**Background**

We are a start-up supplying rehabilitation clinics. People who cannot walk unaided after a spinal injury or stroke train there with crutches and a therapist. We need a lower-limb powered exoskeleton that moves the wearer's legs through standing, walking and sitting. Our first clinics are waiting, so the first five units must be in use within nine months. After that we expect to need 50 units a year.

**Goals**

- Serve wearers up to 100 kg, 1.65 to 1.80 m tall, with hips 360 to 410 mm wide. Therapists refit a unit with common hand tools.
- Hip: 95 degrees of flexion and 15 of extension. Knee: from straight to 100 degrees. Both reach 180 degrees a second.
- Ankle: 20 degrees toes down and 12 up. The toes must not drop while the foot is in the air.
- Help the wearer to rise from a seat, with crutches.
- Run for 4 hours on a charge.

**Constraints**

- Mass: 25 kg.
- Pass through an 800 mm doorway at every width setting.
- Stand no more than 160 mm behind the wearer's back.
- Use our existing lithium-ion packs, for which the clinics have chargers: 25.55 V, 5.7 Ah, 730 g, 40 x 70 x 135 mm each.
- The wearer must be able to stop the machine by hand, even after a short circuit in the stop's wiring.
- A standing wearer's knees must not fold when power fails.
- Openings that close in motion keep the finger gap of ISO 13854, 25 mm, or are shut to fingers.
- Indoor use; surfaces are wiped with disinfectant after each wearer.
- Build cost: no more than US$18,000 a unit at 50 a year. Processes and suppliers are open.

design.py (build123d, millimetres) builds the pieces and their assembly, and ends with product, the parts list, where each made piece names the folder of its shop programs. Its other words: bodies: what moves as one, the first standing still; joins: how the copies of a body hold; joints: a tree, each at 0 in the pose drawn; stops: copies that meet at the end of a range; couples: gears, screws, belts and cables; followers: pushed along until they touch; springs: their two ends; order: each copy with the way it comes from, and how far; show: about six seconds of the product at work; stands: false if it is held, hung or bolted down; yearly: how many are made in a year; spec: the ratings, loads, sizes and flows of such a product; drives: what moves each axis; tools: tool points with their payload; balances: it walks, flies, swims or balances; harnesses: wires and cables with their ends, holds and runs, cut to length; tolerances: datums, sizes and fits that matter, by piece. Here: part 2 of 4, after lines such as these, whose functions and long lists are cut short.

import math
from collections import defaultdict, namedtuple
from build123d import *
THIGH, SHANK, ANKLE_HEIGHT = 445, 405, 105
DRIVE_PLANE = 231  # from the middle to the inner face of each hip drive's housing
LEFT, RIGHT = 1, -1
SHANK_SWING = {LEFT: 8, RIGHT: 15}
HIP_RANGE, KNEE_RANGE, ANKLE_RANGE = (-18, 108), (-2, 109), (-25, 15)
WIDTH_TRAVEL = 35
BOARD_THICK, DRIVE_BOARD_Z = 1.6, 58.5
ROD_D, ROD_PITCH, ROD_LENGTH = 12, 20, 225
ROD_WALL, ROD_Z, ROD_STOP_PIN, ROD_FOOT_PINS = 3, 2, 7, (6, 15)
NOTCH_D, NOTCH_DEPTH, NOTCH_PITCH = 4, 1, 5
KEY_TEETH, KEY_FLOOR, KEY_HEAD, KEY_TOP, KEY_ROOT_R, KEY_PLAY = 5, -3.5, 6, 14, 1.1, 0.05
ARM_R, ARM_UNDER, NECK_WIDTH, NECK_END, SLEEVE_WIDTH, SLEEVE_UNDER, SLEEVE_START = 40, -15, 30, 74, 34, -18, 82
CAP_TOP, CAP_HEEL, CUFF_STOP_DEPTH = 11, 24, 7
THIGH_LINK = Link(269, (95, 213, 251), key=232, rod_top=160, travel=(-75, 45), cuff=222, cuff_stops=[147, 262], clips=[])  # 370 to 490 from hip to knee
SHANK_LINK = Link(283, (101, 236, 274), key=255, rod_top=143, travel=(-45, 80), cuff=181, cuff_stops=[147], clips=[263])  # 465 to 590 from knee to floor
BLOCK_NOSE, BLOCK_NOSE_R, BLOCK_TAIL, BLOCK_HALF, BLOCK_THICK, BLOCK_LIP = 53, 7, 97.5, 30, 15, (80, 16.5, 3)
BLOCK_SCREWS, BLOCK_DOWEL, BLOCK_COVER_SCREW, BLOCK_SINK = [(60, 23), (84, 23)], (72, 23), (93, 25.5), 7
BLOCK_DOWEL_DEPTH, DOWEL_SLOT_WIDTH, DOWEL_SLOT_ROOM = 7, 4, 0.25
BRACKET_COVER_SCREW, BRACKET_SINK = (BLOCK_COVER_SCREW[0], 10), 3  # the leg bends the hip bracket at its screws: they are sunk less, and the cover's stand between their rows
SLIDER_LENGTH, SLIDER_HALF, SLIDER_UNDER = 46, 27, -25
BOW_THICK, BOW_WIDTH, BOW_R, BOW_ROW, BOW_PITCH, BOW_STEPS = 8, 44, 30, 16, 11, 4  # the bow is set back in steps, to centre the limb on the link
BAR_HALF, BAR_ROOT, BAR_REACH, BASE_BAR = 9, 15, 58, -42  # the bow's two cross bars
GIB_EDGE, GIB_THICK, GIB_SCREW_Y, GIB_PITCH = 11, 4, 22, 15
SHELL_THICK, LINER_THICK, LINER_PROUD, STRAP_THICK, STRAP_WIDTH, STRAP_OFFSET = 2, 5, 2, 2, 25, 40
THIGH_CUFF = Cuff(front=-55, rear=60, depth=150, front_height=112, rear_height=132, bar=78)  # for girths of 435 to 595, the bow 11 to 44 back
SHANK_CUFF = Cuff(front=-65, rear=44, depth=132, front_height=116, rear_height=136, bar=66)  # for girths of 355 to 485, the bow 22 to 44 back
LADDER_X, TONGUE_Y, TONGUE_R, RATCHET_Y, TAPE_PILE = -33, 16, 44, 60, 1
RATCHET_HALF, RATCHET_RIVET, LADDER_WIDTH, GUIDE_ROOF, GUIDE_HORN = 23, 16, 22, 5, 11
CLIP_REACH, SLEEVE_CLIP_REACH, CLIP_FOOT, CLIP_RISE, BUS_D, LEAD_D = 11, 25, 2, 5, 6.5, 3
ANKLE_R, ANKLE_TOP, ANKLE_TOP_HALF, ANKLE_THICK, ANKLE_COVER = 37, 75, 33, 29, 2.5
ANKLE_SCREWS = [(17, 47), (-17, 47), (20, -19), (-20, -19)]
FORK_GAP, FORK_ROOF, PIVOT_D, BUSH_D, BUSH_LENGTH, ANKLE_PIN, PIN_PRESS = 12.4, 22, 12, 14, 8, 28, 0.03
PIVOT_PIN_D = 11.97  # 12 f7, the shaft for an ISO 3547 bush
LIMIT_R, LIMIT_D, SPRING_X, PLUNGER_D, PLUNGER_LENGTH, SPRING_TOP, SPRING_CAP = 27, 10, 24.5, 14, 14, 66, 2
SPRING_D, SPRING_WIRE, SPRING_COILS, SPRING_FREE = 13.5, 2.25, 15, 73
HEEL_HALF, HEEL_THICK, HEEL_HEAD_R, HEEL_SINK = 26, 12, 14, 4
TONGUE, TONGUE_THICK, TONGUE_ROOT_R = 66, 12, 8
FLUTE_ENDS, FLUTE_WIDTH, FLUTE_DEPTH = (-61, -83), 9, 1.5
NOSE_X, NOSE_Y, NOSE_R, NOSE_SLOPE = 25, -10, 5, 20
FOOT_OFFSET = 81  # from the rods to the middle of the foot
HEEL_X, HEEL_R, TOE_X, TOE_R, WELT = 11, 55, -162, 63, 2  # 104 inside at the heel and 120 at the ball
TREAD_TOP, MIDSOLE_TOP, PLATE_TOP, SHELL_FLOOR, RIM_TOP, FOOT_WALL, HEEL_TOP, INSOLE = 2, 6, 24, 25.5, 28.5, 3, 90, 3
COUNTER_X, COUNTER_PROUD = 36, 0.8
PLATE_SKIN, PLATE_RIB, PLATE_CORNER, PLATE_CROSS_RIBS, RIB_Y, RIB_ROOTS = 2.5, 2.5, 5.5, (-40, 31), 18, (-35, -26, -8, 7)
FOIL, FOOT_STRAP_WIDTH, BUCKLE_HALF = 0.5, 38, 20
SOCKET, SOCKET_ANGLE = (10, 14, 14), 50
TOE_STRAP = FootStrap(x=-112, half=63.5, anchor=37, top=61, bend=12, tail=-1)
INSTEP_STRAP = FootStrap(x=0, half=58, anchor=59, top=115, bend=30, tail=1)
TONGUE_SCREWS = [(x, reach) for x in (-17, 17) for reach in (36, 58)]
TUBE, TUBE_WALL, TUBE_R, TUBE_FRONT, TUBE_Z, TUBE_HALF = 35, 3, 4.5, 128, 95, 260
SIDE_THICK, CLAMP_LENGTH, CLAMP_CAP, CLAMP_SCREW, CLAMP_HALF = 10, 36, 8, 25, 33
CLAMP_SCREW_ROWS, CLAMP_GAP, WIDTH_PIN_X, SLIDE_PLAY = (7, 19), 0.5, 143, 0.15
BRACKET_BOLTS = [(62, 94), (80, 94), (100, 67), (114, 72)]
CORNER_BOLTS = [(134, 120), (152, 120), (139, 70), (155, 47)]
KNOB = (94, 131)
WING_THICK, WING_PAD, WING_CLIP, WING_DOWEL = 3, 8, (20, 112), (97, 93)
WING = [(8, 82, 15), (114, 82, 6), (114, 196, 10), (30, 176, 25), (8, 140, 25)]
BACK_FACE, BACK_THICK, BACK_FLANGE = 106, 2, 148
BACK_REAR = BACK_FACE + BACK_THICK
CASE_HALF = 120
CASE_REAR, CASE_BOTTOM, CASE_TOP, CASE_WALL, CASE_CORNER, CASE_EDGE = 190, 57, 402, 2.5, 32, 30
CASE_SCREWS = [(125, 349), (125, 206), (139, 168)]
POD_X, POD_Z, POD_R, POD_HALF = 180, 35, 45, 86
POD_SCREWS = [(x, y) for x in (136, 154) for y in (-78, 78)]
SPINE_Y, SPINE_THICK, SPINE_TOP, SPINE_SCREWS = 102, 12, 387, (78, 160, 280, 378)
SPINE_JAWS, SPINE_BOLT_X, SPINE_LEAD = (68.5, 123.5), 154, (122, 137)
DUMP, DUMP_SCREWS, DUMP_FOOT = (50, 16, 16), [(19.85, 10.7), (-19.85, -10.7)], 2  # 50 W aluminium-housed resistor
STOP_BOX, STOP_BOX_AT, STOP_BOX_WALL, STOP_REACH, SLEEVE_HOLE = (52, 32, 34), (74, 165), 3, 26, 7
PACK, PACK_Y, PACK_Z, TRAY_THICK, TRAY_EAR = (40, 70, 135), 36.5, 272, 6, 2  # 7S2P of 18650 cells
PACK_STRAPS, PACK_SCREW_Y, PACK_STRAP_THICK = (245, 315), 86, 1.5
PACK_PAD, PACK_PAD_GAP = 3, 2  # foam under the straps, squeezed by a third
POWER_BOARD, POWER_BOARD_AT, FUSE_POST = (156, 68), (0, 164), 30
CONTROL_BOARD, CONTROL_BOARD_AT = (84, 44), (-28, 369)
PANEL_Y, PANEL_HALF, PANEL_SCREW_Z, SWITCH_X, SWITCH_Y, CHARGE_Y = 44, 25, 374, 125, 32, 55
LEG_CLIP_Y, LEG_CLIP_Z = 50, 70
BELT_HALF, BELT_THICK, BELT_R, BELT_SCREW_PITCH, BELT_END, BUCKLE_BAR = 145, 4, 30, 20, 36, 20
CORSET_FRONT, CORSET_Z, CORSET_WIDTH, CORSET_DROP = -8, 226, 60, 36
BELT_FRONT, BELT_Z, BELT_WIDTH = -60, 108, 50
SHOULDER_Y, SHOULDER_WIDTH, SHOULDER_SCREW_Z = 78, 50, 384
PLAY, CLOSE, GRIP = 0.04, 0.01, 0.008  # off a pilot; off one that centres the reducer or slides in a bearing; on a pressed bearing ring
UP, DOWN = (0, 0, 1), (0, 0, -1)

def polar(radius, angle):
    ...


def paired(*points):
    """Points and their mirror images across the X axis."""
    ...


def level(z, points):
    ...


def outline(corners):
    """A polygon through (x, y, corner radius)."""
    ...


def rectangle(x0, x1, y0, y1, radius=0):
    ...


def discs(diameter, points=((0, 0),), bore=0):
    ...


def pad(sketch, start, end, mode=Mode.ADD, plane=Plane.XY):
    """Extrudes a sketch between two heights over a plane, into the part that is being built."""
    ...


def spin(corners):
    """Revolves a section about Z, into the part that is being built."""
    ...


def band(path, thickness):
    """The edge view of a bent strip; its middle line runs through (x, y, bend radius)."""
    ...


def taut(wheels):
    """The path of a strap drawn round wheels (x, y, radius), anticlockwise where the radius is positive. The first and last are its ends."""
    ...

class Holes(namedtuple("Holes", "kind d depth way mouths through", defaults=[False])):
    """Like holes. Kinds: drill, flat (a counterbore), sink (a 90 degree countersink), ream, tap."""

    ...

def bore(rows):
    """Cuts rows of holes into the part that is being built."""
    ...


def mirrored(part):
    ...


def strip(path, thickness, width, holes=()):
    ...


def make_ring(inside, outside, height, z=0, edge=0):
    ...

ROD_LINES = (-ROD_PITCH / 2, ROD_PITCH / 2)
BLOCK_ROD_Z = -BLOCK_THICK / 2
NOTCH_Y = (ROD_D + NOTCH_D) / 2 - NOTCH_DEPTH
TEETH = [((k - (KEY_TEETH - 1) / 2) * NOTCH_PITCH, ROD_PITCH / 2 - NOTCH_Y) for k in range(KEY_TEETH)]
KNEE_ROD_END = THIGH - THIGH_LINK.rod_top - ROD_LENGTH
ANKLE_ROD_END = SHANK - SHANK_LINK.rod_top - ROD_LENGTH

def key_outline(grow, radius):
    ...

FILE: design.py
ROD_HOLES = [Holes("ream", 4, ROD_D, DOWN, [(x, 0, ROD_D / 2) for x in (ROD_STOP_PIN, *[ROD_LENGTH - pin for pin in ROD_FOOT_PINS])], True)]
ROD_SEAT = ROD_D + 0.03
ROD_NOTCHES = sorted({
    link.key + x - link.rod_top - slid for link in (THIGH_LINK, SHANK_LINK) for x, _ in TEETH for slid in range(link.travel[0], link.travel[1] + 1, NOTCH_PITCH)
})


def make_link_rod():
    with BuildPart() as rod:
        pad(discs(ROD_D, bore=ROD_D - 2 * ROD_WALL), 0, ROD_LENGTH, plane=Plane.YZ)
        pad(discs(NOTCH_D, [(x, NOTCH_Y) for x in ROD_NOTCHES]), -ROD_D / 2, ROD_D / 2, Mode.SUBTRACT)
        bore(ROD_HOLES)
    return rod.part


KEY_HOLES = [Holes("drill", 4.3, KEY_TOP - KEY_FLOOR, UP, [(0, 0, KEY_FLOOR)], True)]


def make_index_key():
    """Stands in five notches of each rod, and passes the pull of one to the other, steel on steel: 400 MPa if the clamp's friction took none of it."""
    (x, y), radius = TEETH[-1], NOTCH_D / 2 - KEY_PLAY
    rise = math.sqrt((radius + KEY_ROOT_R) ** 2 - (NOTCH_PITCH / 2) ** 2)
    with BuildPart() as key:
        with BuildSketch(Plane.XY.offset(KEY_FLOOR)):
            Rectangle(2 * (x + radius), 2 * y)
            Rectangle(2 * x, 2 * (y + rise * radius / (radius + KEY_ROOT_R)))
            add(discs(2 * radius, paired(*TEETH)))
            add(discs(2 * KEY_ROOT_R, paired(*[(u + NOTCH_PITCH / 2, y + rise) for u, _ in TEETH[:-1]])), mode=Mode.SUBTRACT)
        extrude(amount=KEY_HEAD - KEY_FLOOR, dir=UP)
        pad(key_outline(-KEY_PLAY, radius), KEY_HEAD, KEY_TOP)
        bore(KEY_HOLES)
    return key.part


def fixed_arm_holes(sink, cover_screw):
    return [
        Holes("drill", 6.6, BLOCK_THICK, DOWN, level(0, paired(*BLOCK_SCREWS)), True),
        Holes("flat", 11, sink, UP, level(-BLOCK_THICK, paired(*BLOCK_SCREWS))),
        Holes("ream", 4, BLOCK_DOWEL_DEPTH, DOWN, level(0, [BLOCK_DOWEL])),
        Holes("tap", 4, 10, UP, level(-BLOCK_THICK, paired(cover_screw))),
    ]


DOWEL_SLOT = [(BLOCK_DOWEL[0], end * DOWEL_SLOT_ROOM - BLOCK_DOWEL[1], 0) for end in (-1, 1)]


def dowel_slot():
    """A fixed arm's second dowel stands in a slot that points at the first: its flanks take the torque, and the dowels' distance is free."""
    with BuildSketch() as sketch:
        SlotCenterPoint(paired(BLOCK_DOWEL)[1], DOWEL_SLOT[0], DOWEL_SLOT_WIDTH)
    return sketch.sketch


ROD_BLOCK_HOLES = fixed_arm_holes(BLOCK_SINK, BLOCK_COVER_SCREW) + [
    Holes("ream", 4, BLOCK_THICK, DOWN, [(KNEE_ROD_END + pin, y, 0) for pin in ROD_FOOT_PINS for y in ROD_LINES], True),
    Holes("ream", ROD_SEAT, BLOCK_TAIL - KNEE_ROD_END, (-1, 0, 0), [(BLOCK_TAIL, y, BLOCK_ROD_Z) for y in ROD_LINES]),
]


def make_rod_block():
    """The stance load pries the rods toward the leg at the mouths of their seats, where a lip backs them."""
    start, half, height = BLOCK_LIP
    with BuildPart() as block:
        pad(outline([(BLOCK_NOSE, -BLOCK_HALF, BLOCK_NOSE_R), (BLOCK_TAIL, -BLOCK_HALF, 3), (BLOCK_TAIL, BLOCK_HALF, 3), (BLOCK_NOSE, BLOCK_HALF, BLOCK_NOSE_R)]), -BLOCK_THICK, 0)
        pad(outline([(start, -half, 5), (BLOCK_TAIL, -half, 0), (BLOCK_TAIL, half, 0), (start, half, 5)]), -BLOCK_THICK - height, -BLOCK_THICK)
        pad(dowel_slot(), -BLOCK_DOWEL_DEPTH, 0, Mode.SUBTRACT)
        bore(ROD_BLOCK_HOLES)
    return block.part


# ================================================================ cuffs
GIB_SCREWS = [(k * GIB_PITCH, GIB_SCREW_Y) for k in (-1, 0, 1)]
BOW_SCREWS = paired((-BOW_PITCH / 2, BOW_ROW), (BOW_PITCH / 2, BOW_ROW))
BOW_SETTINGS = paired(*[((0.5 - k) * BOW_PITCH, BOW_ROW) for k in range(BOW_STEPS + 2)])
SLIDER_TOP = CAP_TOP - 0.3  # the gibs bear on the sleeve before they meet the carrier
CUFF_CARRIER_HOLES = [
    Holes("tap", 4, 10, DOWN, level(SLIDER_TOP, paired(*GIB_SCREWS))),
    Holes("tap", 4, SLEEVE_UNDER - SLIDER_UNDER, UP, [(z, x, SLIDER_UNDER) for x, z in BOW_SCREWS], True),
    Holes("drill", 10, SLEEVE_UNDER - SLIDER_UNDER, UP, [(0, 0, SLIDER_UNDER)], True),
]


def make_cuff_carrier():
    end, channel = SLIDER_LENGTH / 2, SLEEVE_WIDTH / 2 + 0.15
    with BuildPart() as carrier:
        pad(rectangle(-end, end, -SLIDER_HALF, SLIDER_HALF, 5), SLIDER_UNDER, SLIDER_TOP)
        pad(rectangle(-end, end, -channel, channel), SLEEVE_UNDER, CAP_TOP, Mode.SUBTRACT)
        bore(CUFF_CARRIER_HOLES)
    return carrier.part


def make_carrier_gib():
    with BuildPart() as gib:
        pad(rectangle(-SLIDER_LENGTH / 2, SLIDER_LENGTH / 2, GIB_EDGE, SLIDER_HALF + 1, 5), 0, GIB_THICK)
        pad(discs(4.5, GIB_SCREWS), 0, GIB_THICK, Mode.SUBTRACT)
    return gib.part


STRAP_HEIGHTS = (-STRAP_OFFSET, STRAP_OFFSET)


def over_tongue(cuff, out):
    """The rear bend, the front bend and the front end of a layer that lies so far outside the tongue."""
    y, radius = cuff.depth - TONGUE_R, TONGUE_R + out
    return [(cuff.rear + BOW_THICK - TONGUE_R, y, radius), (cuff.front + TONGUE_R, y, radius), (cuff.front - out, TONGUE_Y, 0)]


def past_bow(cuff, out):
    """The rear end of such a layer."""
    return cuff.rear + BOW_THICK + out, cuff.bar + BAR_ROOT + 2, 0


def on_bow(cuff, out, start):
    """A layer that lies so far outside the bow's inner face."""
    return [(start, -out, 0), (cuff.rear + out, -out, BOW_R + out), (cuff.rear + out, cuff.bar + BAR_ROOT, 0)]


def bow_path(cuff):
    return on_bow(cuff, BOW_THICK / 2, BASE_BAR - BAR_ROOT)


def shell_path(cuff):
    return on_bow(cuff, -SHELL_THICK / 2, BASE_BAR - BAR_HALF)


def liner_path(cuff):
    """Glued to the shell behind the limb only, so that it lifts off the bow's screws. Its flaps lap inside the tongue, even round the largest limb."""
    inset, lap = SHELL_THICK + LINER_THICK / 2, LINER_THICK + 0.5
    front, rear, far, bend = cuff.front + inset, cuff.rear - inset, cuff.depth - inset, TONGUE_R - inset
    return [
        (rear - lap, cuff.bar, 0), (rear - lap, far - lap, bend - lap), (front + lap, far - lap, bend - lap), (front + lap, inset, BOW_R - inset),
        (rear, inset, BOW_R - inset), (rear, far, bend), (front, far, bend), (front, TONGUE_Y - LINER_PROUD, 0),
    ]


def tongue_path(cuff):
    return taut([past_bow(cuff, -SHELL_THICK / 2), *over_tongue(cuff, -SHELL_THICK / 2)])


def ladder_path(cuff):
    """From its free tip behind the limb, over the tongue and through the ratchet, to its rivet on the bow."""
    out = STRAP_THICK / 2
    *over, (x, _, _) = taut([past_bow(cuff, out), *over_tongue(cuff, out)])
    return [*over, (x, out, TONGUE_Y - 4), (LADDER_X + 7, out, 0)]


def cuff_strap_path(cuff):
    """Right round the limb and the bow's bars; its ends hold on the tongue and on each other with hook-and-loop tape. Neither shell nor rivets carry the drive's force."""
    out, edge = STRAP_THICK / 2, 1.5 * STRAP_THICK
    rear, front, (x, y, _) = over_tongue(cuff, edge + TAPE_PILE)
    base_bar = [(BASE_BAR + end, STRAP_THICK - BOW_THICK, edge) for end in (-BAR_HALF, BAR_HALF)]
    return taut([
        past_bow(cuff, edge + TAPE_PILE), rear, front, (x + edge, y, edge), *base_bar, (cuff.rear - BOW_R, BOW_R, BOW_R + out),
        (cuff.rear + BOW_THICK - STRAP_THICK, cuff.bar - BAR_HALF, edge), *over_tongue(cuff, out),
    ])


def bar_holes(cuff, *heights):
    """The rivets go through shell, cross bar and strap."""
    depth = SHELL_THICK + BOW_THICK + STRAP_THICK
    return [
        Holes("drill", 4.1, depth, (0, -1, 0), [(BASE_BAR, SHELL_THICK, z) for z in heights], True),
        Holes("drill", 4.1, depth, (1, 0, 0), [(cuff.rear - SHELL_THICK, cuff.bar, z) for z in heights], True),
    ]


def bow_holes(cuff):
    return [
        Holes("drill", 4.5, BOW_THICK, (0, 1, 0), [(x, -BOW_THICK, z) for x, z in BOW_SETTINGS], True),
        Holes("drill", 4.1, BOW_THICK, (0, 1, 0), [(x, -BOW_THICK, z) for x, z in [(LADDER_X, 0), *paired((BASE_BAR, STRAP_OFFSET))]], True),
        Holes("drill", 4.1, BOW_THICK, (-1, 0, 0), [(cuff.rear + BOW_THICK, cuff.bar, z) for z in STRAP_HEIGHTS], True),
    ]


def cuff_bow(cuff, holes=()):
    """Carries the drive's force from the link to the limb and its straps: 60 MPa at rated torque, 130 at peak."""
    quarter = [(BAR_ROOT, BOW_WIDTH / 2, 0), (BAR_HALF, BOW_WIDTH / 2, 5), (BAR_HALF, BAR_REACH, 4)]
    half = quarter + [(-u, z, r) for u, z, r in reversed(quarter)]
    bar = outline(half + [(u, -z, r) for u, z, r in reversed(half)])
    with BuildPart() as bow:
        pad(band(bow_path(cuff), BOW_THICK), -BOW_WIDTH / 2, BOW_WIDTH / 2)
        pad(Pos(BASE_BAR, 0) * bar, 0, BOW_THICK, plane=Plane.XZ)
        pad(Pos(cuff.bar, 0) * bar, cuff.rear, cuff.rear + BOW_THICK, plane=Plane.YZ)
        bore(holes)
    return bow.part


def make_thigh_bow():
    return cuff_bow(THIGH_CUFF, bow_holes(THIGH_CUFF))


def make_shank_bow():
    return cuff_bow(SHANK_CUFF, bow_holes(SHANK_CUFF))


def cuff_layer(cuff, path, thickness, inset=0):
    """A layer that is taller behind the limb than in front of it."""
    middle, low, high = (cuff.front + cuff.rear) / 2, cuff.front_height / 2 - inset, cuff.rear_height / 2 - inset
    upper = [(cuff.front - 5, low, 0), (middle - 7, low, 3), (middle + 7, high, 3), (cuff.rear + 5, high, 0)]
    with BuildPart() as layer:
        pad(band(path, thickness), -high - 1, high + 1)
        pad(outline(upper + [(x, -z, r) for x, z, r in reversed(upper)]), -cuff.depth - 1, 1, Mode.INTERSECT, Plane.XZ)
    return layer.part


def cuff_shell(cuff):
    """Spreads the bow's load behind and beside the limb; it is open to the front and to the other leg."""
    sheet = cuff_layer(cuff, shell_path(cuff), SHELL_THICK, LINER_PROUD)
    with BuildPart() as shell:
        add(sheet)
        pad(rectangle(BASE_BAR - BAR_ROOT, BOW_PITCH, 1 - BOW_WIDTH / 2, BOW_WIDTH / 2 - 1, 4), -SHELL_THICK, 0, Mode.SUBTRACT, Plane.XZ)  # for the ladder and the bow's screws
        bore(bar_holes(cuff, *STRAP_HEIGHTS))
    return shell.part


def cuff_tongue(cuff):
    """Bends to the limb, and is set on its front by the ratchet."""
    ratchet = Holes("drill", 4.1, SHELL_THICK, (1, 0, 0), [(cuff.front, RATCHET_Y, z) for z in (-RATCHET_RIVET, RATCHET_RIVET)], True)
    return strip(tongue_path(cuff), SHELL_THICK, cuff.front_height - 2 * LINER_PROUD, [ratchet])


def cuff_strap(cuff):
    return strip(cuff_strap_path(cuff), STRAP_THICK, STRAP_WIDTH, bar_holes(cuff, 0))


def cuff_ladder(cuff):
    return strip(ladder_path(cuff), STRAP_THICK, LADDER_WIDTH, [Holes("drill", 4.1, STRAP_THICK, (0, 1, 0), [(LADDER_X, 0, 0)], True)])


def make_thigh_shell():
    return cuff_shell(THIGH_CUFF)


def make_shank_shell():
    return cuff_shell(SHANK_CUFF)


def make_thigh_liner():
    return cuff_layer(THIGH_CUFF, liner_path(THIGH_CUFF), LINER_THICK)


def make_shank_liner():
    return cuff_layer(SHANK_CUFF, liner_path(SHANK_CUFF), LINER_THICK)


def make_thigh_tongue():
    return cuff_tongue(THIGH_CUFF)


def make_shank_tongue():
    return cuff_tongue(SHANK_CUFF)


def make_thigh_strap():
    return cuff_strap(THIGH_CUFF)


def make_shank_strap():
    return cuff_strap(SHANK_CUFF)


def make_thigh_ladder():
    return cuff_ladder(THIGH_CUFF)


def make_shank_ladder():
    return cuff_ladder(SHANK_CUFF)


def make_strap_guide():
    """A bridge over the strap, with a horn at each edge."""
    slot = STRAP_WIDTH / 2 + 0.5
    half = [(slot, STRAP_THICK, 0), (slot, 0, 0), (BAR_REACH - STRAP_OFFSET, 0, 0), (slot + 3, GUIDE_HORN, 1.5), (slot - 1, GUIDE_HORN, 1.5), (slot - 4, GUIDE_ROOF, 2)]
    with BuildPart() as guide:
        pad(outline(half + [(-x, y, r) for x, y, r in reversed(half)]), -8, 8)
        bore([Holes("drill", 4.1, GUIDE_ROOF, (0, 1, 0), [(0, 0, 0)], True)])
    return guide.part


def make_ratchet_buckle():
    """Its base lies on Z = 0, and the ladder strap runs under it along X."""
    with BuildPart() as buckle:
        pad(outline([(-RATCHET_HALF, 0, 0), (RATCHET_HALF, 0, 0), (RATCHET_HALF, 9, 3), (6, 18, 8), (-RATCHET_HALF, 12, 4)]), -21, 21, plane=Plane.XZ)
        pad(outline([(-25, 11, 1), (12, 11, 0), (8, 22, 5), (-25, 17, 2)]), -12, 12, plane=Plane.XZ)  # lever
        pad(rectangle(-24, 24, -LADDER_WIDTH / 2 - 0.5, LADDER_WIDTH / 2 + 0.5), 0, STRAP_THICK, Mode.SUBTRACT)
        pad(discs(4.1, paired((0, RATCHET_RIVET))), 0, 3, Mode.SUBTRACT)
        pad(discs(7.6, paired((0, RATCHET_RIVET))), 3, 22, Mode.SUBTRACT)
    return buckle.part


def cable_clip(cable, reach=CLIP_REACH):
    """A P-clip: the screw stands on Z, the cable runs along X."""
    with BuildPart() as clip:
        pad(outline([(-6.5, -6.5, 3), (6.5, -6.5, 3), (6.5, reach, 1), (-6.5, reach, 1)]), 0, CLIP_FOOT)
        pad(discs(2 * CLIP_RISE - 0.4, [(reach, CLIP_RISE)]), -5, 5, plane=Plane.YZ)
        pad(discs(cable, [(reach, CLIP_RISE)]), -5, 5, Mode.SUBTRACT, Plane.YZ)
        pad(rectangle(-5, 5, reach - 0.35 * cable, reach + 0.35 * cable), CLIP_RISE, 2 * CLIP_RISE, Mode.SUBTRACT)  # the cable snaps in here
        pad(discs(4.5), 0, CLIP_FOOT, Mode.SUBTRACT)
    return clip.part


def make_bus_clip():
    return cable_clip(BUS_D)


def make_lead_clip():
    return cable_clip(LEAD_D)


def make_sleeve_clip():
    """Holds the sole lead behind the end of the shank's sleeve, and is the lower stop of a slackened cuff."""
    return cable_clip(LEAD_D, SLEEVE_CLIP_REACH)


# ================================================================ ankle and foot
ANKLE_FACE = ANKLE_THICK / 2

ANKLE_POCKET, ANKLE_POCKET_DEPTH = [(-32, -11, 4.5), (-11, -11, 4.5), (-11, 11, 4.5), (14, 11, 4.5), (14, 34, 4.5), (-31, 34, 4.5)], 5.5
ANKLE_TOP_POCKET = (-29, 14, 57, 71, 4.5)
ANKLE_HOLES = [
    Holes("ream", BUSH_D, ANKLE_THICK, DOWN, [(0, 0, ANKLE_FACE)], True),
    Holes("ream", LIMIT_D - PIN_PRESS, ANKLE_THICK, DOWN, [(0, -LIMIT_R, ANKLE_FACE)], True),
    Holes("ream", 4, ANKLE_THICK, DOWN, [(x, ANKLE_ROD_END + pin, ANKLE_FACE) for pin in ROD_FOOT_PINS for x in ROD_LINES], True),
    Holes("tap", 4, 7, DOWN, level(ANKLE_FACE, ANKLE_SCREWS)),
    Holes("tap", 4, 7, UP, level(-ANKLE_FACE, ANKLE_SCREWS)),
    Holes("ream", ROD_SEAT, ANKLE_TOP - ANKLE_ROD_END, (0, -1, 0), [(x, ANKLE_TOP, 0) for x in ROD_LINES]),
    Holes("flat", PLUNGER_D + 0.1, ANKLE_R + SPRING_TOP + SPRING_CAP, (0, 1, 0), [(SPRING_X, -ANKLE_R, 0)]),  # grooves both cheeks, which guide the plunger
    Holes("tap", 6, ANKLE_TOP - SPRING_TOP - SPRING_CAP, (0, -1, 0), [(SPRING_X, ANKLE_TOP, 0)], True),
]


def ankle_outline(inset=0):
    radius, top, half = ANKLE_R - inset, ANKLE_TOP - inset, ANKLE_TOP_HALF - inset
    tangent = polar(radius, math.degrees(math.atan2(top, half) - math.acos(radius / math.hypot(top, half))))
    with BuildSketch() as sketch:
        with BuildLine():
            Polyline(tangent, (half, top), (-half, top), (-tangent[0], tangent[1]))
            ThreePointArc((-tangent[0], tangent[1]), (0, -radius), tangent)
        make_face()
        fillet(sketch.vertices().group_by(Axis.Y)[-1], 2.5)
    return sketch.sketch


def make_ankle_block():
    with BuildPart() as block:
        pad(ankle_outline(), -ANKLE_FACE, ANKLE_FACE)
        for pocket in (outline(ANKLE_POCKET), rectangle(*ANKLE_TOP_POCKET)):
            pad(pocket, ANKLE_FACE - ANKLE_POCKET_DEPTH, ANKLE_FACE, Mode.SUBTRACT)
            pad(pocket, -ANKLE_FACE, ANKLE_POCKET_DEPTH - ANKLE_FACE, Mode.SUBTRACT)
        bore(ANKLE_HOLES)
        with BuildSketch(Plane.YZ):
            SlotCenterPoint((-ANKLE_R, 0), (FORK_ROOF - FORK_GAP / 2, 0), FORK_GAP)
        extrude(amount=ANKLE_R + 1, both=True, mode=Mode.SUBTRACT)
    return block.part


def make_ankle_cover():
    """Keeps the pivot, the limit pin and the rod pins in."""
    with BuildPart() as cover:
        pad(ankle_outline(0.5), 0, ANKLE_COVER)
        fillet(cover.edges().group_by(Axis.Z)[-1], 1.8)
        pad(discs(LIMIT_D + 2, [(0, -LIMIT_R)]), ANKLE_COVER, ANKLE_COVER + 1.5)  # a button over the limit pin
        fillet(cover.edges().group_by(Axis.Z)[-1], 1)
        pad(discs(4.5, ANKLE_SCREWS), 0, ANKLE_COVER, Mode.SUBTRACT)
    return cover.part


PLATE_SEAT = TREAD_TOP + TONGUE_THICK
TONGUE_UNDER, TONGUE_TOP = TREAD_TOP - ANKLE_HEIGHT, PLATE_SEAT - ANKLE_HEIGHT
HEEL_BRACKET_HOLES = [
    Holes("ream", PIVOT_PIN_D - PIN_PRESS, HEEL_THICK, DOWN, [(0, 0, HEEL_THICK / 2)], True),
    Holes("drill", 5.5, HEEL_THICK, DOWN, [(INSTEP_STRAP.x, INSTEP_STRAP.anchor - ANKLE_HEIGHT, HEEL_THICK / 2)], True),
    Holes("flat", 11, HEEL_SINK, DOWN, [(INSTEP_STRAP.x, INSTEP_STRAP.anchor - ANKLE_HEIGHT, HEEL_THICK / 2)]),
    Holes("tap", 6, TONGUE_THICK, (0, 1, 0), [(x, TONGUE_UNDER, -reach) for x, reach in TONGUE_SCREWS], True),
]


def make_left_heel_bracket():
    """The plunger of the ankle spring bears on the round nose behind the pivot; the tongue goes under the foot plate."""
    head, back = HEEL_HEAD_R, NOSE_X + NOSE_R
    peak = NOSE_Y + NOSE_R * math.tan(math.radians(45 + NOSE_SLOPE / 2))
    valley = peak - (back - head) * math.tan(math.radians(NOSE_SLOPE))
    with BuildPart() as bracket:
        pad(outline([
            (-HEEL_HALF, TONGUE_UNDER, 4), (HEEL_HALF, TONGUE_UNDER, 4), (HEEL_HALF, -24, 10), (back, -16, 4), (back, peak, NOSE_R),
            (head, valley, 4.3), (head, head, head - 2), (-head, head, head - 2), (-head, -4, 10), (-HEEL_HALF, -20, 10),
        ]), -TONGUE, HEEL_THICK / 2)
        pad(rectangle(TONGUE_TOP, ANKLE_R, -2 * TONGUE, -HEEL_THICK / 2, TONGUE_ROOT_R), -ANKLE_R, ANKLE_R, Mode.SUBTRACT, Plane.YZ)
        with BuildSketch():
            SlotArc(Edge.make_circle(LIMIT_R, start_angle=270.4 + ANKLE_RANGE[0], end_angle=269.6 + ANKLE_RANGE[1]), LIMIT_D + 0.4)
        extrude(amount=HEEL_THICK / 2, both=True, mode=Mode.SUBTRACT)
        with BuildSketch(Plane.XY.offset(HEEL_THICK / 2)):
            SlotCenterPoint((0, sum(FLUTE_ENDS) / 2), (0, FLUTE_ENDS[0]), FLUTE_WIDTH)
        extrude(amount=-FLUTE_DEPTH, mode=Mode.SUBTRACT)
        bore(HEEL_BRACKET_HOLES)
    return bracket.part


def make_right_heel_bracket():
    left = make_left_heel_bracket()
    with BuildPart() as bracket:
        add(left)
        mirror(about=Plane.XY, mode=Mode.REPLACE)
    return bracket.part


def plunger_height(toes_up):
    return Vector(NOSE_X, NOSE_Y).rotate(Axis.Z, -toes_up).Y + NOSE_R


def spring_seat(side):
    return plunger_height(SHANK_SWING[side]) + PLUNGER_LENGTH


SPRING_CAP_SECTION = [
    (0, -3), (SPRING_D / 2 - SPRING_WIRE - 0.25, -3, 0.5), (SPRING_D / 2 - SPRING_WIRE - 0.25, 0), (PLUNGER_D / 2 - 0.1, 0), (PLUNGER_D / 2 - 0.1, SPRING_CAP, 0.3), (0, SPRING_CAP),
]


def make_spring_cap():
    """The ankle spring's upper seat; the set screw bears on it."""
    with BuildPart() as cap:
        spin(SPRING_CAP_SECTION)
    return cap.part


def make_left_ankle_spring():
    return make_ring(SPRING_D - 2 * SPRING_WIRE, SPRING_D, SPRING_TOP - spring_seat(LEFT))


def make_right_ankle_spring():
    # The same spring as the left one, listed apart for its length with the toes up
    return make_ring(SPRING_D - 2 * SPRING_WIRE, SPRING_D, SPRING_TOP - spring_seat(RIGHT))


def sole(grow):
    angle = math.degrees(math.acos((TOE_R - HEEL_R) / (HEEL_X - TOE_X)))
    (heel_x, heel_y), (toe_x, toe_y) = polar(HEEL_R + grow, angle), polar(TOE_R + grow, angle)
    with BuildSketch() as sketch:
        with BuildLine():
            CenterArc((HEEL_X, 0), HEEL_R + grow, -angle, 2 * angle)
            CenterArc((TOE_X, 0), TOE_R + grow, angle, 360 - 2 * angle)
            for side in (1, -1):
                Line((HEEL_X + heel_x, side * heel_y), (TOE_X + toe_x, side * toe_y))
        make_face()
    return sketch.sketch


PLATE_SCREWS = [(x, reach - FOOT_OFFSET) for x, reach in TONGUE_SCREWS]
SPACER_LENGTH = FOOT_OFFSET - HEEL_THICK / 2 - INSTEP_STRAP.half - STRAP_THICK


def make_tread():
    with BuildPart() as tread:
        pad(sole(WELT), 0, TREAD_TOP)
    return tread.part


def tongue_recess():
    return rectangle(-HEEL_HALF - 2.5, HEEL_HALF + 2.5, -FOOT_OFFSET, TONGUE + 2.5 - FOOT_OFFSET, 8)


def make_midsole():
    with BuildPart() as midsole:
        pad(sole(WELT), 0, MIDSOLE_TOP - TREAD_TOP)
        pad(tongue_recess(), 0, MIDSOLE_TOP, Mode.SUBTRACT)
    return midsole.part


FOOT_PLATE_HOLES = [
    Holes("drill", 6.4, PLATE_TOP - PLATE_SEAT, DOWN, level(PLATE_TOP, PLATE_SCREWS), True),
    Holes("sink", 13.44, 0, DOWN, level(PLATE_TOP, PLATE_SCREWS)),
]


def plate_pockets():
    """Cells between the cross ribs and the two long ribs, which widen toward the tongue as the moment grows."""
    edge, half = 2 * TOE_R, PLATE_RIB / 2
    toe, ahead, behind, (arch, heel) = TOE_X - edge, TOE_X - half, TOE_X + half, PLATE_CROSS_RIBS
    lanes = [(-edge, -RIB_Y - half), (half - RIB_Y, RIB_Y - half), (RIB_Y + half, edge)]
    roots = [-edge, *RIB_ROOTS, edge]
    cells = [[(toe, low), (ahead, low), (ahead, high), (toe, high)] for low, high in lanes]
    cells += [[(behind, low), (arch - half, roots[2 * k]), (arch - half, roots[2 * k + 1]), (behind, high)] for k, (low, high) in enumerate(lanes)]
    return cells + [
        [(arch + half, RIB_ROOTS[-1]), (heel - half, RIB_ROOTS[-2]), (heel - half, edge), (arch + half, edge)],
        [(heel + half, -edge), (edge, -edge), (edge, edge), (heel + half, edge)],
    ]


def make_foot_plate():
    """The left one. With wearer and machine on the toe pad, 181 N m at the front screws stretch its ribs by 120 MPa."""
    with BuildPart() as plate:
        pad(sole(WELT), MIDSOLE_TOP, PLATE_TOP)
        pad(tongue_recess(), MIDSOLE_TOP, PLATE_SEAT, Mode.SUBTRACT)
        for corners in plate_pockets():
            with BuildSketch(Plane.XY.offset(MIDSOLE_TOP)) as pocket:
                add(sole(WELT - PLATE_RIB))
                Polygon(*corners, align=None, mode=Mode.INTERSECT)
                offset(amount=-PLATE_CORNER)
                offset(amount=PLATE_CORNER)
            extrude(amount=PLATE_TOP - PLATE_SKIN - MIDSOLE_TOP, dir=UP, mode=Mode.SUBTRACT)
        bore(FOOT_PLATE_HOLES)
    return plate.part


def make_right_foot_plate():
    return mirrored(make_foot_plate())


def on_heel(start, end, half, radius=0):
    """A rectangle along the ray from the middle of a left heel to the sensor's socket."""
    return Pos(HEEL_X, 0) * Rot(0, 0, -SOCKET_ANGLE) * rectangle(start, end, -half, half, radius)


def make_left_foot_shell():
    """A tray whose rim is level with the insole at the toes and rises into the heel wall. The sensor's socket is potted in a pocket outside it."""
    deep, wide, high = SOCKET
    nose, back, rise = TOE_X - TOE_R - 1, HEEL_X + HEEL_R + 1, TOE_STRAP.x - FOOT_STRAP_WIDTH / 2
    with BuildPart() as shell:
        pad(sole(COUNTER_PROUD), PLATE_TOP, HEEL_TOP)
        pad(rectangle(nose - 1, COUNTER_X, -2 * TOE_R, 2 * TOE_R), PLATE_TOP, HEEL_TOP, Mode.SUBTRACT)  # leaves the heel counter
        pad(sole(0), PLATE_TOP, HEEL_TOP)
        for strap in (TOE_STRAP, INSTEP_STRAP):  # flat seats for the straps
            pad(rectangle(strap.x - 12, strap.x + 12, -strap.half, strap.half), strap.anchor - 9, strap.anchor + 8)
        pad(on_heel(HEEL_R - FOOT_WALL, HEEL_R + deep + FOOT_WALL, wide / 2 + FOOT_WALL, 4), HEEL_TOP - high - FOOT_WALL, HEEL_TOP)
        pad(sole(-FOOT_WALL), SHELL_FLOOR, HEEL_TOP, Mode.SUBTRACT)
        for room in (on_heel(HEEL_R - 0.2, HEEL_R + deep + 0.2, wide / 2 + 0.2, 2), on_heel(0, HEEL_R, 4.3)):
            pad(room, HEEL_TOP - high, HEEL_TOP, Mode.SUBTRACT)
        above_rim = [(nose, RIM_TOP, 0), (rise - 8, RIM_TOP, 8), (rise, 44, 6), (-85, 54, 20), (12, HEEL_TOP, 40), (back, HEEL_TOP, 0), (back, HEEL_TOP + 9, 0), (nose, HEEL_TOP + 9, 0)]
        pad(outline(above_rim), -2 * TOE_R, 2 * TOE_R, Mode.SUBTRACT, Plane.XZ)
        pad(discs(6, [(strap.x, strap.anchor) for strap in (TOE_STRAP, INSTEP_STRAP)]), -2 * TOE_R, 2 * TOE_R, Mode.SUBTRACT, Plane.XZ)
    return shell.part


def make_right_foot_shell():
    return mirrored(make_left_foot_shell())


def make_insole():
    with BuildPart() as insole:
        pad(sole(-FOOT_WALL - 1.5), 0, INSOLE)
    return insole.part


def make_left_sole_sensor():
    """A foil with a heel pad and a toe pad; its tail runs up the heel wall and through it to a socket."""
    (deep, wide, high), inside = SOCKET, HEEL_R - FOOT_WALL - 0.3
    with BuildPart() as sensor:
        for area in (discs(30, [(HEEL_X, 0), (TOE_X, 0)]), rectangle(TOE_X, HEEL_X, -4, 4), on_heel(0, inside, 4)):
            pad(area, SHELL_FLOOR, SHELL_FLOOR + FOIL)
        pad(on_heel(inside - FOIL, inside, 4), SHELL_FLOOR, HEEL_TOP - high + FOIL)
        pad(on_heel(inside, HEEL_R, 4), HEEL_TOP - high, HEEL_TOP - high + FOIL)
        pad(on_heel(HEEL_R, HEEL_R + deep, wide / 2, 2), HEEL_TOP - high, HEEL_TOP)
    return sensor.part


def make_right_sole_sensor():
    return mirrored(make_left_sole_sensor())


def buckle_offset(strap):
    return strap.bend + BUCKLE_HALF - strap.half


def foot_tab_path(strap):
    """The short half of a foot strap, which is sewn to the buckle."""
    half, top = strap.half + STRAP_THICK / 2, strap.top - STRAP_THICK / 2
    return [(buckle_offset(strap) - BUCKLE_HALF, top, 0), (half, top, strap.bend), (half, strap.anchor - 9, 0)]


def foot_strap_path(strap):
    """The long half runs under the buckle's cam, and has 100 mm of tail to let out."""
    half, top = strap.half + STRAP_THICK / 2, strap.top + STRAP_THICK / 2
    return [(-half, strap.anchor - 9, 0), (-half, top, strap.bend), (half + STRAP_THICK, top, strap.bend + STRAP_THICK), (half + STRAP_THICK, strap.anchor + 8, 0)]


def foot_webbing(strap, path, side):
    return strip(path(strap), STRAP_THICK, FOOT_STRAP_WIDTH, [Holes("drill", 5.5, STRAP_THICK, (side, 0, 0), [(side * strap.half, strap.anchor, 0)], True)])


def make_toe_tab():
    return foot_webbing(TOE_STRAP, foot_tab_path, 1)


def make_instep_tab():
    return foot_webbing(INSTEP_STRAP, foot_tab_path, 1)


def make_toe_strap():
    return foot_webbing(TOE_STRAP, foot_strap_path, -1)


def make_instep_strap():
    return foot_webbing(INSTEP_STRAP, foot_strap_path, -1)


def make_buckle(webbing, thickness):
    """A cam buckle, sewn to the lower of two straps. The upper runs through it along X, its top at Z = 0, and the cam bites into it."""
    half = webbing / 2 + 3
    with BuildPart() as buckle:
        pad(rectangle(-BUCKLE_HALF, BUCKLE_HALF, -half, half, 3), -thickness - 2, 5)
        pad(outline([(-17, 4, 0), (15, 4, 0), (14, 11, 3), (-17, 7, 1)]), 5 - half, half - 5, plane=Plane.XZ)
        pad(rectangle(-21, 21, 2.5 - half, half - 2.5), -thickness, 1, Mode.SUBTRACT)
        pad(rectangle(-9, 9, -0.3, 2, 1), 3 - half, half - 3, plane=Plane.XZ)
    return buckle.part


# ================================================================ pelvis
TUBE_REAR, TUBE_X = TUBE_FRONT + TUBE, TUBE_FRONT + TUBE / 2
TUBE_UNDER, TUBE_TOP = TUBE_Z - TUBE / 2, TUBE_Z + TUBE / 2
SIDE_OUTER = DRIVE_PLANE - BLOCK_THICK
WIDTH_PINS = (SIDE_OUTER - SIDE_THICK - CLAMP_LENGTH - WIDTH_TRAVEL - 2, SIDE_OUTER + WIDTH_TRAVEL + 2)
HIP_BRACKET_HOLES = fixed_arm_holes(BRACKET_SINK, BRACKET_COVER_SCREW) + [Holes("drill", 8.5, BLOCK_THICK, DOWN, level(0, BRACKET_BOLTS), True)]


def make_left_hip_bracket():
    """Of steel: its local peak, about 490 MPa, would bring 7075 close to its yield."""
    with BuildPart() as bracket:
        pad(outline([
            (BLOCK_NOSE, -BLOCK_HALF, BLOCK_NOSE_R), (BLOCK_TAIL, -BLOCK_HALF, 3), (BLOCK_TAIL, 42, 10), (124, 56, 8), (124, 84, 8), (96, 106, 10), (BLOCK_NOSE, 106, 10),
        ]), -BLOCK_THICK, 0)
        pad(dowel_slot(), -BLOCK_DOWEL_DEPTH, 0, Mode.SUBTRACT)
        bore(HIP_BRACKET_HOLES)
    return bracket.part


def make_right_hip_bracket():
    return mirrored(make_left_hip_bracket())


SIDE_PLATE_HOLES = [
    Holes("tap", 8, SIDE_THICK, DOWN, level(0, BRACKET_BOLTS), True),
    Holes("drill", 6.6, SIDE_THICK, DOWN, level(0, CORNER_BOLTS + [KNOB]), True),
    Holes("ream", 4, SIDE_THICK, DOWN, level(0, [WING_DOWEL]), True),
]


def make_side_plate():
    with BuildPart() as plate:
        pad(outline([(51, 80, 8), (91, 56, 8), (116, 50, 10), (146, 34, 8), (173, 34, 10), (173, 130, 8), (116, 130, 10), (106, 145, 10), (80, 145, 10), (51, 108, 8)]), -SIDE_THICK, 0)
        pad(rectangle(TUBE_FRONT - SLIDE_PLAY, TUBE_REAR + SLIDE_PLAY, TUBE_UNDER - SLIDE_PLAY, TUBE_TOP + SLIDE_PLAY, TUBE_R), -SIDE_THICK, 0, Mode.SUBTRACT)  # guides with the jaw
        bore(SIDE_PLATE_HOLES)
    return plate.part


JAW_FACE = TUBE_REAR - CLAMP_GAP
CLAMP_SCREWS = [(TUBE_Z + side * CLAMP_SCREW, row) for side in (1, -1) for row in CLAMP_SCREW_ROWS]
CORNER_CLAMP_HOLES = [
    Holes("tap", 6, 11, DOWN, level(CLAMP_LENGTH, CORNER_BOLTS)),
    Holes("tap", 5, 10, (-1, 0, 0), [(JAW_FACE, y, z) for y, z in CLAMP_SCREWS]),
]


def make_left_corner_clamp():
    under, top, root = TUBE_UNDER - SLIDE_PLAY, TUBE_TOP + SLIDE_PLAY, TUBE_R - 0.2
    with BuildPart() as clamp:
        pad(outline([
            (TUBE_FRONT - 8, 68, 6), (149, 38, 6), (JAW_FACE, 38, 4), (JAW_FACE, under, 0.5), (TUBE_FRONT, under, root),
            (TUBE_FRONT, top, root), (JAW_FACE, top, 0.5), (JAW_FACE, TUBE_Z + CLAMP_HALF, 1), (TUBE_FRONT - 8, TUBE_Z + CLAMP_HALF, 8),
        ]), 0, CLAMP_LENGTH)
        bore(CORNER_CLAMP_HOLES)
    return clamp.part


def make_right_corner_clamp():
    return mirrored(make_left_corner_clamp())


CLAMP_MIDDLE = sum(CLAMP_SCREW_ROWS) / 2
CLAMP_CAP_HOLES = [Holes("drill", 5.5, CLAMP_CAP, DOWN, [(y - TUBE_Z, z - CLAMP_MIDDLE, CLAMP_CAP) for y, z in CLAMP_SCREWS], True)]


def make_clamp_cap():
    with BuildPart() as cap:
        pad(rectangle(-CLAMP_HALF, CLAMP_HALF, -CLAMP_MIDDLE, CLAMP_MIDDLE, 4), 0, CLAMP_CAP)
        bore(CLAMP_CAP_HOLES)
    return cap.part


CROSS_TUBE_HOLES = [
    Holes("drill", 6.6, TUBE, DOWN, level(TUBE / 2, paired((SPINE_BOLT_X - TUBE_X, SPINE_Y))), True),
    Holes("tap", 3, TUBE_WALL + 1, (-1, 0, 0), [(TUBE / 2, y, z) for y, z in DUMP_SCREWS], True),
    Holes("ream", 4, TUBE, DOWN, [(WIDTH_PIN_X - TUBE_X, side * y, TUBE / 2) for side in (1, -1) for y in WIDTH_PINS], True),
]


def make_cross_tube():
    with BuildPart() as tube:
        with BuildSketch(Plane.XZ):
            RectangleRounded(TUBE, TUBE, TUBE_R)
            RectangleRounded(TUBE - 2 * TUBE_WALL, TUBE - 2 * TUBE_WALL, TUBE_R - TUBE_WALL, mode=Mode.SUBTRACT)
        extrude(amount=TUBE_HALF, both=True)
        bore(CROSS_TUBE_HOLES)
    return tube.part


def make_tube_plug():
    half, inside = TUBE / 2, TUBE / 2 - TUBE_WALL + 0.04
    with BuildPart() as plug:
        pad(rectangle(-half, half, -half, half, TUBE_R), 0, 3)
        fillet(plug.edges().group_by(Axis.Z)[-1], 1.5)
        pad(rectangle(-inside, inside, -inside, inside, 2), -4.5, 0)
        for side in (1, -1):  # two recesses with a rib between them
            pad(rectangle(-12, 12, side * 2, side * 12, 2), 1.5, 3, Mode.SUBTRACT)
    return plug.part


BELT_SCREW_HEIGHTS = [z + side * BELT_SCREW_PITCH / 2 for z in (BELT_Z, CORSET_Z) for side in (-1, 1)]
SPINE_HOLES = [
    Holes("drill", 6.6, SPINE_JAWS[1] - TUBE_TOP, (0, -1, 0), [(SPINE_BOLT_X, SPINE_JAWS[1], 0)], True),
    Holes("tap", 6, TUBE_UNDER - SPINE_JAWS[0] + 2, (0, 1, 0), [(SPINE_BOLT_X, SPINE_JAWS[0], 0)], True),
    Holes("drill", SLEEVE_HOLE, SPINE_THICK, DOWN, [(*SPINE_LEAD, SPINE_THICK / 2)], True),
    Holes("tap", 5, 9.5, (1, 0, 0), [(BACK_REAR, y, 0) for y in sorted((*SPINE_SCREWS, *BELT_SCREW_HEIGHTS))]),
]


def make_spine_bracket():
    """An upright that takes a hip's torque from the tube's flats to the belt and the corset. A bolt draws its jaws shut."""
    (under, top), tip, root = SPINE_JAWS, SPINE_BOLT_X + 7, TUBE_R - 0.2
    low, high = TUBE_UNDER - PLAY, TUBE_TOP + PLAY
    with BuildPart() as bracket:
        pad(outline([
            (BACK_REAR, under, 1), (tip, under, 3), (tip, low, 1), (TUBE_FRONT, low, root), (TUBE_FRONT, high, root), (tip, high, 1), (tip, top, 1),
            (BACK_REAR + 30, top, 8), (BACK_REAR + 15, CORSET_Z + 30, 100), (BACK_REAR + 15, SPINE_TOP, 5), (BACK_REAR, SPINE_TOP, 1),
        ]), -SPINE_THICK / 2, SPINE_THICK / 2)
        bore(SPINE_HOLES)
    return bracket.part


def make_hip_wing():
    with BuildPart() as wing:
        pad(outline(WING), 0, WING_THICK)
        pad(discs(6.6, [KNOB]), 0, WING_THICK, Mode.SUBTRACT)
        pad(discs(4.1, [WING_CLIP]), 0, WING_THICK, Mode.SUBTRACT)
        pad(discs(4.5, [WING_DOWEL]), 0, WING_THICK, Mode.SUBTRACT)
        pad(discs(10, BRACKET_BOLTS[:2]), 0, WING_THICK, Mode.SUBTRACT)
    return wing.part


STOP_BOX_SCREWS = [(STOP_BOX_AT[0] + STOP_BOX[0] / 2 - 5, STOP_BOX_AT[1] + STOP_BOX[1] / 2 - 5), (STOP_BOX_AT[0] - 8, STOP_BOX_AT[1] - STOP_BOX[1] / 2 + 4)]


def make_right_hip_wing():
    plain = make_hip_wing()
    with BuildPart() as wing:
        add(plain)
        pad(discs(3.2, STOP_BOX_SCREWS), 0, WING_THICK, Mode.SUBTRACT)
    return wing.part


def make_stop_box():
    """Holds the stop button at the wearer's right hand, facing forward; the wing closes it"""
    (length, width, height), (x, y) = STOP_BOX, STOP_BOX_AT
    plan = lambda inset: Pos(x, y) * rectangle(inset - length / 2, length / 2 - inset, inset - width / 2, width / 2 - inset, 4 - inset)
    with BuildPart() as box:
        pad(plan(0), -height, 0)
        fillet(box.edges().group_by(Axis.Z)[0], 3)
        pad(plan(STOP_BOX_WALL), STOP_BOX_WALL - height, 0, Mode.SUBTRACT)
        pad(discs(7, STOP_BOX_SCREWS), STOP_BOX_WALL - height, 0)
        pad(discs(2.3, STOP_BOX_SCREWS), -9, 0, Mode.SUBTRACT)
        for diameter, end in ((16.2, -1), (SLEEVE_HOLE, 1)):
            bore([Holes("drill", diameter, STOP_BOX_WALL, (-end, 0, 0), [(x + end * length / 2, y, -height / 2)], True)])
    return box.part


def make_lead_sleeve():
    with BuildPart() as sleeve:
        spin([(LEAD_D / 2, -5), (SLEEVE_HOLE / 2 + 0.2, -5, 0.5), (SLEEVE_HOLE / 2 + 0.2, 0), (5, 0), (5, 2, 1), (LEAD_D / 2, 2)])
    return sleeve.part


def make_wing_pad():
    with BuildPart() as cushion:
        pad(outline(WING), 0, WING_PAD)
        pad(discs(15, [KNOB]), 0, WING_PAD, Mode.SUBTRACT)
    return cushion.part


# ================================================================ backpack
def board_holes(size, centre=(0, 0)):
    return [(centre[0] + i * (size[0] / 2 - 4), centre[1] + k * (size[1] / 2 - 4)) for i in (1, -1) for k in (1, -1)]


def both_sides(y, *heights):
    return [(side * y, z) for z in heights for side in (-1, 1)]


CASE_INSIDE, CASE_CEILING = CASE_HALF - CASE_WALL, CASE_TOP - CASE_WALL
BACK_MIDDLE, BEND_R = BACK_FACE + BACK_THICK / 2, 1.5 * BACK_THICK
FLANGE_Y = CASE_INSIDE - BACK_THICK / 2
BACK_PLATE_PATH = [(BACK_FLANGE, -FLANGE_Y, 0), (BACK_MIDDLE, -FLANGE_Y, BEND_R), (BACK_MIDDLE, FLANGE_Y, BEND_R), (BACK_FLANGE, FLANGE_Y, 0)]
PANEL_PATH = [(BACK_MIDDLE + BACK_THICK, PANEL_SCREW_Z - 9, 0), (BACK_MIDDLE + BACK_THICK, CASE_CEILING - 1.3, BEND_R), (SWITCH_X + 15, CASE_CEILING - 1.3, 0)]
PANEL_TOP = PANEL_PATH[-1][1] + BACK_THICK / 2
BOARD_STANDOFFS = board_holes(POWER_BOARD, POWER_BOARD_AT) + [(0, POWER_BOARD_AT[1] + FUSE_POST)] + board_holes(CONTROL_BOARD, CONTROL_BOARD_AT)
PACK_SCREWS, LEG_CLIPS = both_sides(PACK_SCREW_Y, *PACK_STRAPS), both_sides(LEG_CLIP_Y, LEG_CLIP_Z)
PANEL_SCREWS = [(PANEL_Y + side * 15, PANEL_SCREW_Z) for side in (1, -1)]
BELT_SCREWS, SHOULDER_SCREWS = both_sides(SPINE_Y, *BELT_SCREW_HEIGHTS), both_sides(SHOULDER_Y, SHOULDER_SCREW_Z)


def make_back_plate():
    edge, under, top = FLANGE_Y - BEND_R - 1.5, CASE_BOTTOM + CASE_WALL + 0.5, CASE_CEILING - 0.5
    half = [(edge, under, 25), (edge, TUBE_TOP + 30, 0), (CASE_HALF, TUBE_TOP + 30, 0), (CASE_HALF, CASE_TOP - 40, 0), (edge, CASE_TOP - 40, 0), (edge, top, 25)]
    with BuildPart() as plate:
        pad(band(BACK_PLATE_PATH, BACK_THICK), CASE_BOTTOM, CASE_TOP)
        pad(outline(half + [(-y, z, r) for y, z, r in reversed(half)]), BACK_FACE - 1, BACK_FLANGE + 1, Mode.INTERSECT, Plane.YZ)
        for sketch in (
            discs(4.2, BOARD_STANDOFFS), discs(4.5, PANEL_SCREWS), discs(5.5, both_sides(SPINE_Y, *SPINE_SCREWS) + BELT_SCREWS),
            discs(5.4, PACK_SCREWS + LEG_CLIPS + SHOULDER_SCREWS),
        ):
            pad(sketch, BACK_FACE, BACK_REAR, Mode.SUBTRACT, Plane.YZ)
        pad(discs(5.4, CASE_SCREWS), -CASE_HALF, CASE_HALF, Mode.SUBTRACT, Plane.XZ)
    return plate.part


def make_switch_panel():
    with BuildPart() as panel:
        pad(band(PANEL_PATH, BACK_THICK), -PANEL_HALF, PANEL_HALF)
        pad(discs(5.4, [(z, PANEL_Y - y) for y, z in PANEL_SCREWS]), BACK_REAR, BACK_REAR + BACK_THICK, Mode.SUBTRACT, Plane.YZ)
        bore([Holes("drill", 12.2, BACK_THICK, (0, -1, 0), [(SWITCH_X, PANEL_TOP, PANEL_Y - y) for y in (SWITCH_Y, CHARGE_Y)], True)])
    return panel.part


def case_body(inset):
    with BuildPart() as body:
        pad(rectangle(inset - CASE_HALF, CASE_HALF - inset, CASE_BOTTOM + inset, CASE_TOP - inset, CASE_CORNER - inset), BACK_FACE, CASE_REAR - inset, plane=Plane.YZ)
        fillet(body.edges().group_by(Axis.X)[-1], CASE_EDGE - inset)
    return body.part


RAIL = 3


def make_backpack_case():
    outer, room = case_body(0), case_body(CASE_WALL)
    (rail_x, rail_top), (_, rail_under), lone = CASE_SCREWS
    with BuildPart() as case:
        add(outer)
        for land in (rectangle(rail_x - 9, rail_x + 9, rail_under - 10, rail_top + 10, 8.5), discs(16, [lone])):
            pad(land, -CASE_HALF - RAIL, CASE_HALF + RAIL, plane=Plane.XZ)
        add(room, mode=Mode.SUBTRACT)
        pad(discs(4.5, CASE_SCREWS), -2 * CASE_HALF, 2 * CASE_HALF, Mode.SUBTRACT, Plane.XZ)
        pad(rectangle(BACK_FACE - 9, TUBE_REAR + 0.5, TUBE_UNDER - 0.5, TUBE_TOP + 0.5, TUBE_R), -2 * CASE_HALF, 2 * CASE_HALF, Mode.SUBTRACT, Plane.XZ)
        pad(rectangle(BACK_FACE - 9, SWITCH_X + 11, PANEL_Y - PANEL_HALF + 2, PANEL_Y + PANEL_HALF - 2, 6), CASE_CEILING, CASE_TOP, Mode.SUBTRACT)
        for side in (1, -1):  # leg cables
            y = side * (LEG_CLIP_Y + CLIP_REACH)
            pad(rectangle(BACK_FACE - 9, BACK_REAR + 13, y - 8, y + 8, 6), CASE_BOTTOM, CASE_BOTTOM + CASE_WALL, Mode.SUBTRACT)
        pad(discs(3.4, POD_SCREWS), CASE_BOTTOM, CASE_BOTTOM + CASE_WALL, Mode.SUBTRACT)
        pad(rectangle(BACK_FACE - 9, SPINE_LEAD[0] + 6, SPINE_LEAD[1] - 5, SPINE_LEAD[1] + 5, 4.5), -CASE_HALF, 0, Mode.SUBTRACT, Plane.XZ)  # the stop button's lead
    return case.part

def pod_body(inset):
    radius, half = POD_R - inset, POD_HALF - inset
    upper, lower = [Vector(POD_X, POD_Z) + Vector(polar(radius, angle)) for angle in (38, 258)]
    with BuildPart() as body:
        with BuildSketch(Plane.XZ) as profile:
            with BuildLine():
                ThreePointArc(lower, (POD_X + radius, POD_Z), upper)
                peak = PolarLine(upper, 70, 128) @ 1
                front = PolarLine(lower, 44 - inset, 168) @ 1
                Polyline(peak, (front.X, peak.Y), front)
            make_face()
            fillet(profile.vertices().sort_by_distance(front)[0], 24 - inset)
            fillet(profile.vertices().group_by(Axis.Y)[-1], 12 - inset)
        extrude(amount=half, both=True)
        ends = body.edges().group_by(Axis.Y)
        fillet(ends[0] + ends[-1], 8 - inset)
    return body.part


def make_lower_housing():
    """The rounded bumper under the backpack."""
    outer, room, case = pod_body(0), pod_body(CASE_WALL), case_body(-0.3)
    with BuildPart() as housing:
        add(outer)
        pad(discs(52, [(POD_X, POD_Z)]), -POD_HALF - 1.5, POD_HALF + 1.5, plane=Plane.XZ)
        add(room, mode=Mode.SUBTRACT)
        add(case, mode=Mode.SUBTRACT)
        pad(discs(13, POD_SCREWS), CASE_BOTTOM - 10, CASE_BOTTOM)
        pad(discs(2.3, POD_SCREWS), CASE_BOTTOM - 10, CASE_BOTTOM, Mode.SUBTRACT)
    return housing.part


PACK_HALF = PACK_Y + PACK[1] / 2
PACK_FRONT = BACK_REAR + TRAY_THICK
PACK_REAR = PACK_FRONT + PACK[0]


def make_battery_tray():
    half, reach = PACK[2] / 2, PACK[1] / 2 + 0.2
    with BuildPart() as tray:
        pad(rectangle(-PACK_HALF - 2.2, PACK_HALF + 2.2, -half - 2.2, half + 2.2, 6), 0, 18)
        for z in PACK_STRAPS:
            pad(rectangle(-PACK_SCREW_Y - 8, PACK_SCREW_Y + 8, z - PACK_Z - 9, z - PACK_Z + 9, 3), 0, TRAY_EAR)
        for y in (-PACK_Y, PACK_Y):
            pad(rectangle(y - reach, y + reach, -half - 0.2, half + 0.2, 4), TRAY_THICK, 18, Mode.SUBTRACT)
            pad(rectangle(y - reach + 9, y + reach - 9, 32 - half, half - 9, 6), 0, TRAY_THICK, Mode.SUBTRACT)
        pad(discs(4.5, [(y, z - PACK_Z) for y, z in PACK_SCREWS]), 0, TRAY_THICK, Mode.SUBTRACT)
    return tray.part


def pack_strap_path():
    foot, crown, leg, bend = BACK_REAR + TRAY_EAR + PACK_STRAP_THICK / 2, PACK_REAR + PACK_PAD_GAP + PACK_STRAP_THICK / 2, PACK_HALF + 4, 1.5 * PACK_STRAP_THICK
    half = [(foot, PACK_SCREW_Y + 8, 0), (foot, leg, bend), (crown, leg, bend)]
    return half + [(x, -y, r) for x, y, r in reversed(half)]


def make_battery_strap():
    with BuildPart() as strap:
        pad(band(pack_strap_path(), PACK_STRAP_THICK), -8, 8)
        pad(discs(4.5, both_sides(PACK_SCREW_Y, 0)), BACK_REAR, PACK_REAR, Mode.SUBTRACT, Plane.YZ)
    return strap.part


def make_battery_pad():
    with BuildPart() as foam:
        pad(rectangle(4 - PACK_HALF, PACK_HALF - 4, -7, 7, 2), 0, PACK_PAD)
    return foam.part


def make_battery():
    with BuildPart() as pack:
        with BuildSketch():
            RectangleRounded(PACK[1], PACK[2], 4)
        extrude(amount=PACK[0])
        fillet(pack.edges().group_by(Axis.Z)[-1], 3)
    return pack.part


def make_braking_resistor():
    length, width, height = DUMP
    with BuildPart() as resistor:
        pad(rectangle(-length / 2, length / 2, -width / 2, width / 2), 0, height)
        chamfer(resistor.edges().filter_by(Axis.X).group_by(Axis.Z)[-1], 3)
        for x, y in DUMP_SCREWS:
            pad(rectangle(x - 5, x + 5, 0, math.copysign(14.5, y), 1), 0, DUMP_FOOT)
            pad(discs(6.2, [(x, y)]), DUMP_FOOT, height, Mode.SUBTRACT)
        pad(discs(3.2, DUMP_SCREWS), 0, DUMP_FOOT, Mode.SUBTRACT)
    return resistor.part


def plain_board(size, *posts):
    with BuildPart() as board:
        with BuildSketch():
            RectangleRounded(*size, 2)
            add(discs(3.2, [*board_holes(size), *posts]), mode=Mode.SUBTRACT)
        extrude(amount=BOARD_THICK)
    return board.part


def make_power_board():
    return plain_board(POWER_BOARD, (0, FUSE_POST))


def make_controller_board():
    return plain_board(CONTROL_BOARD)


def make_panel_part(thread, reach, flange, head, height):
    """A switch or socket that goes through a panel at Z = 0 and takes a nut from behind."""
    with BuildPart() as part:
        spin([(0, -reach), (thread / 2, -reach, 0.5), (thread / 2, 0), (flange / 2, 0), (flange / 2, 2), (head / 2, 2), (head / 2, height, 1.5), (0, height)])
    return part.part


def make_panel_nut(thread):
    with BuildPart() as nut:
        with BuildSketch():
            RegularPolygon(thread / 2 + 1.5, 6, major_radius=False)
            Circle(thread / 2, mode=Mode.SUBTRACT)
        extrude(amount=3)
    return nut.part


# ================================================================ harness
FOLD_R, FOLD = 1.5 * STRAP_THICK, 4.25 * STRAP_THICK  # webbing that is doubled back


def belt_path(front):
    front, back, half = front + BELT_THICK / 2, BACK_FACE - BELT_THICK / 2, BELT_HALF - BELT_THICK / 2
    return [(front, -BELT_END, 0), (front, -half, BELT_R), (back, -half, BELT_R), (back, half, BELT_R), (front, half, BELT_R), (front, BELT_END, 0)]
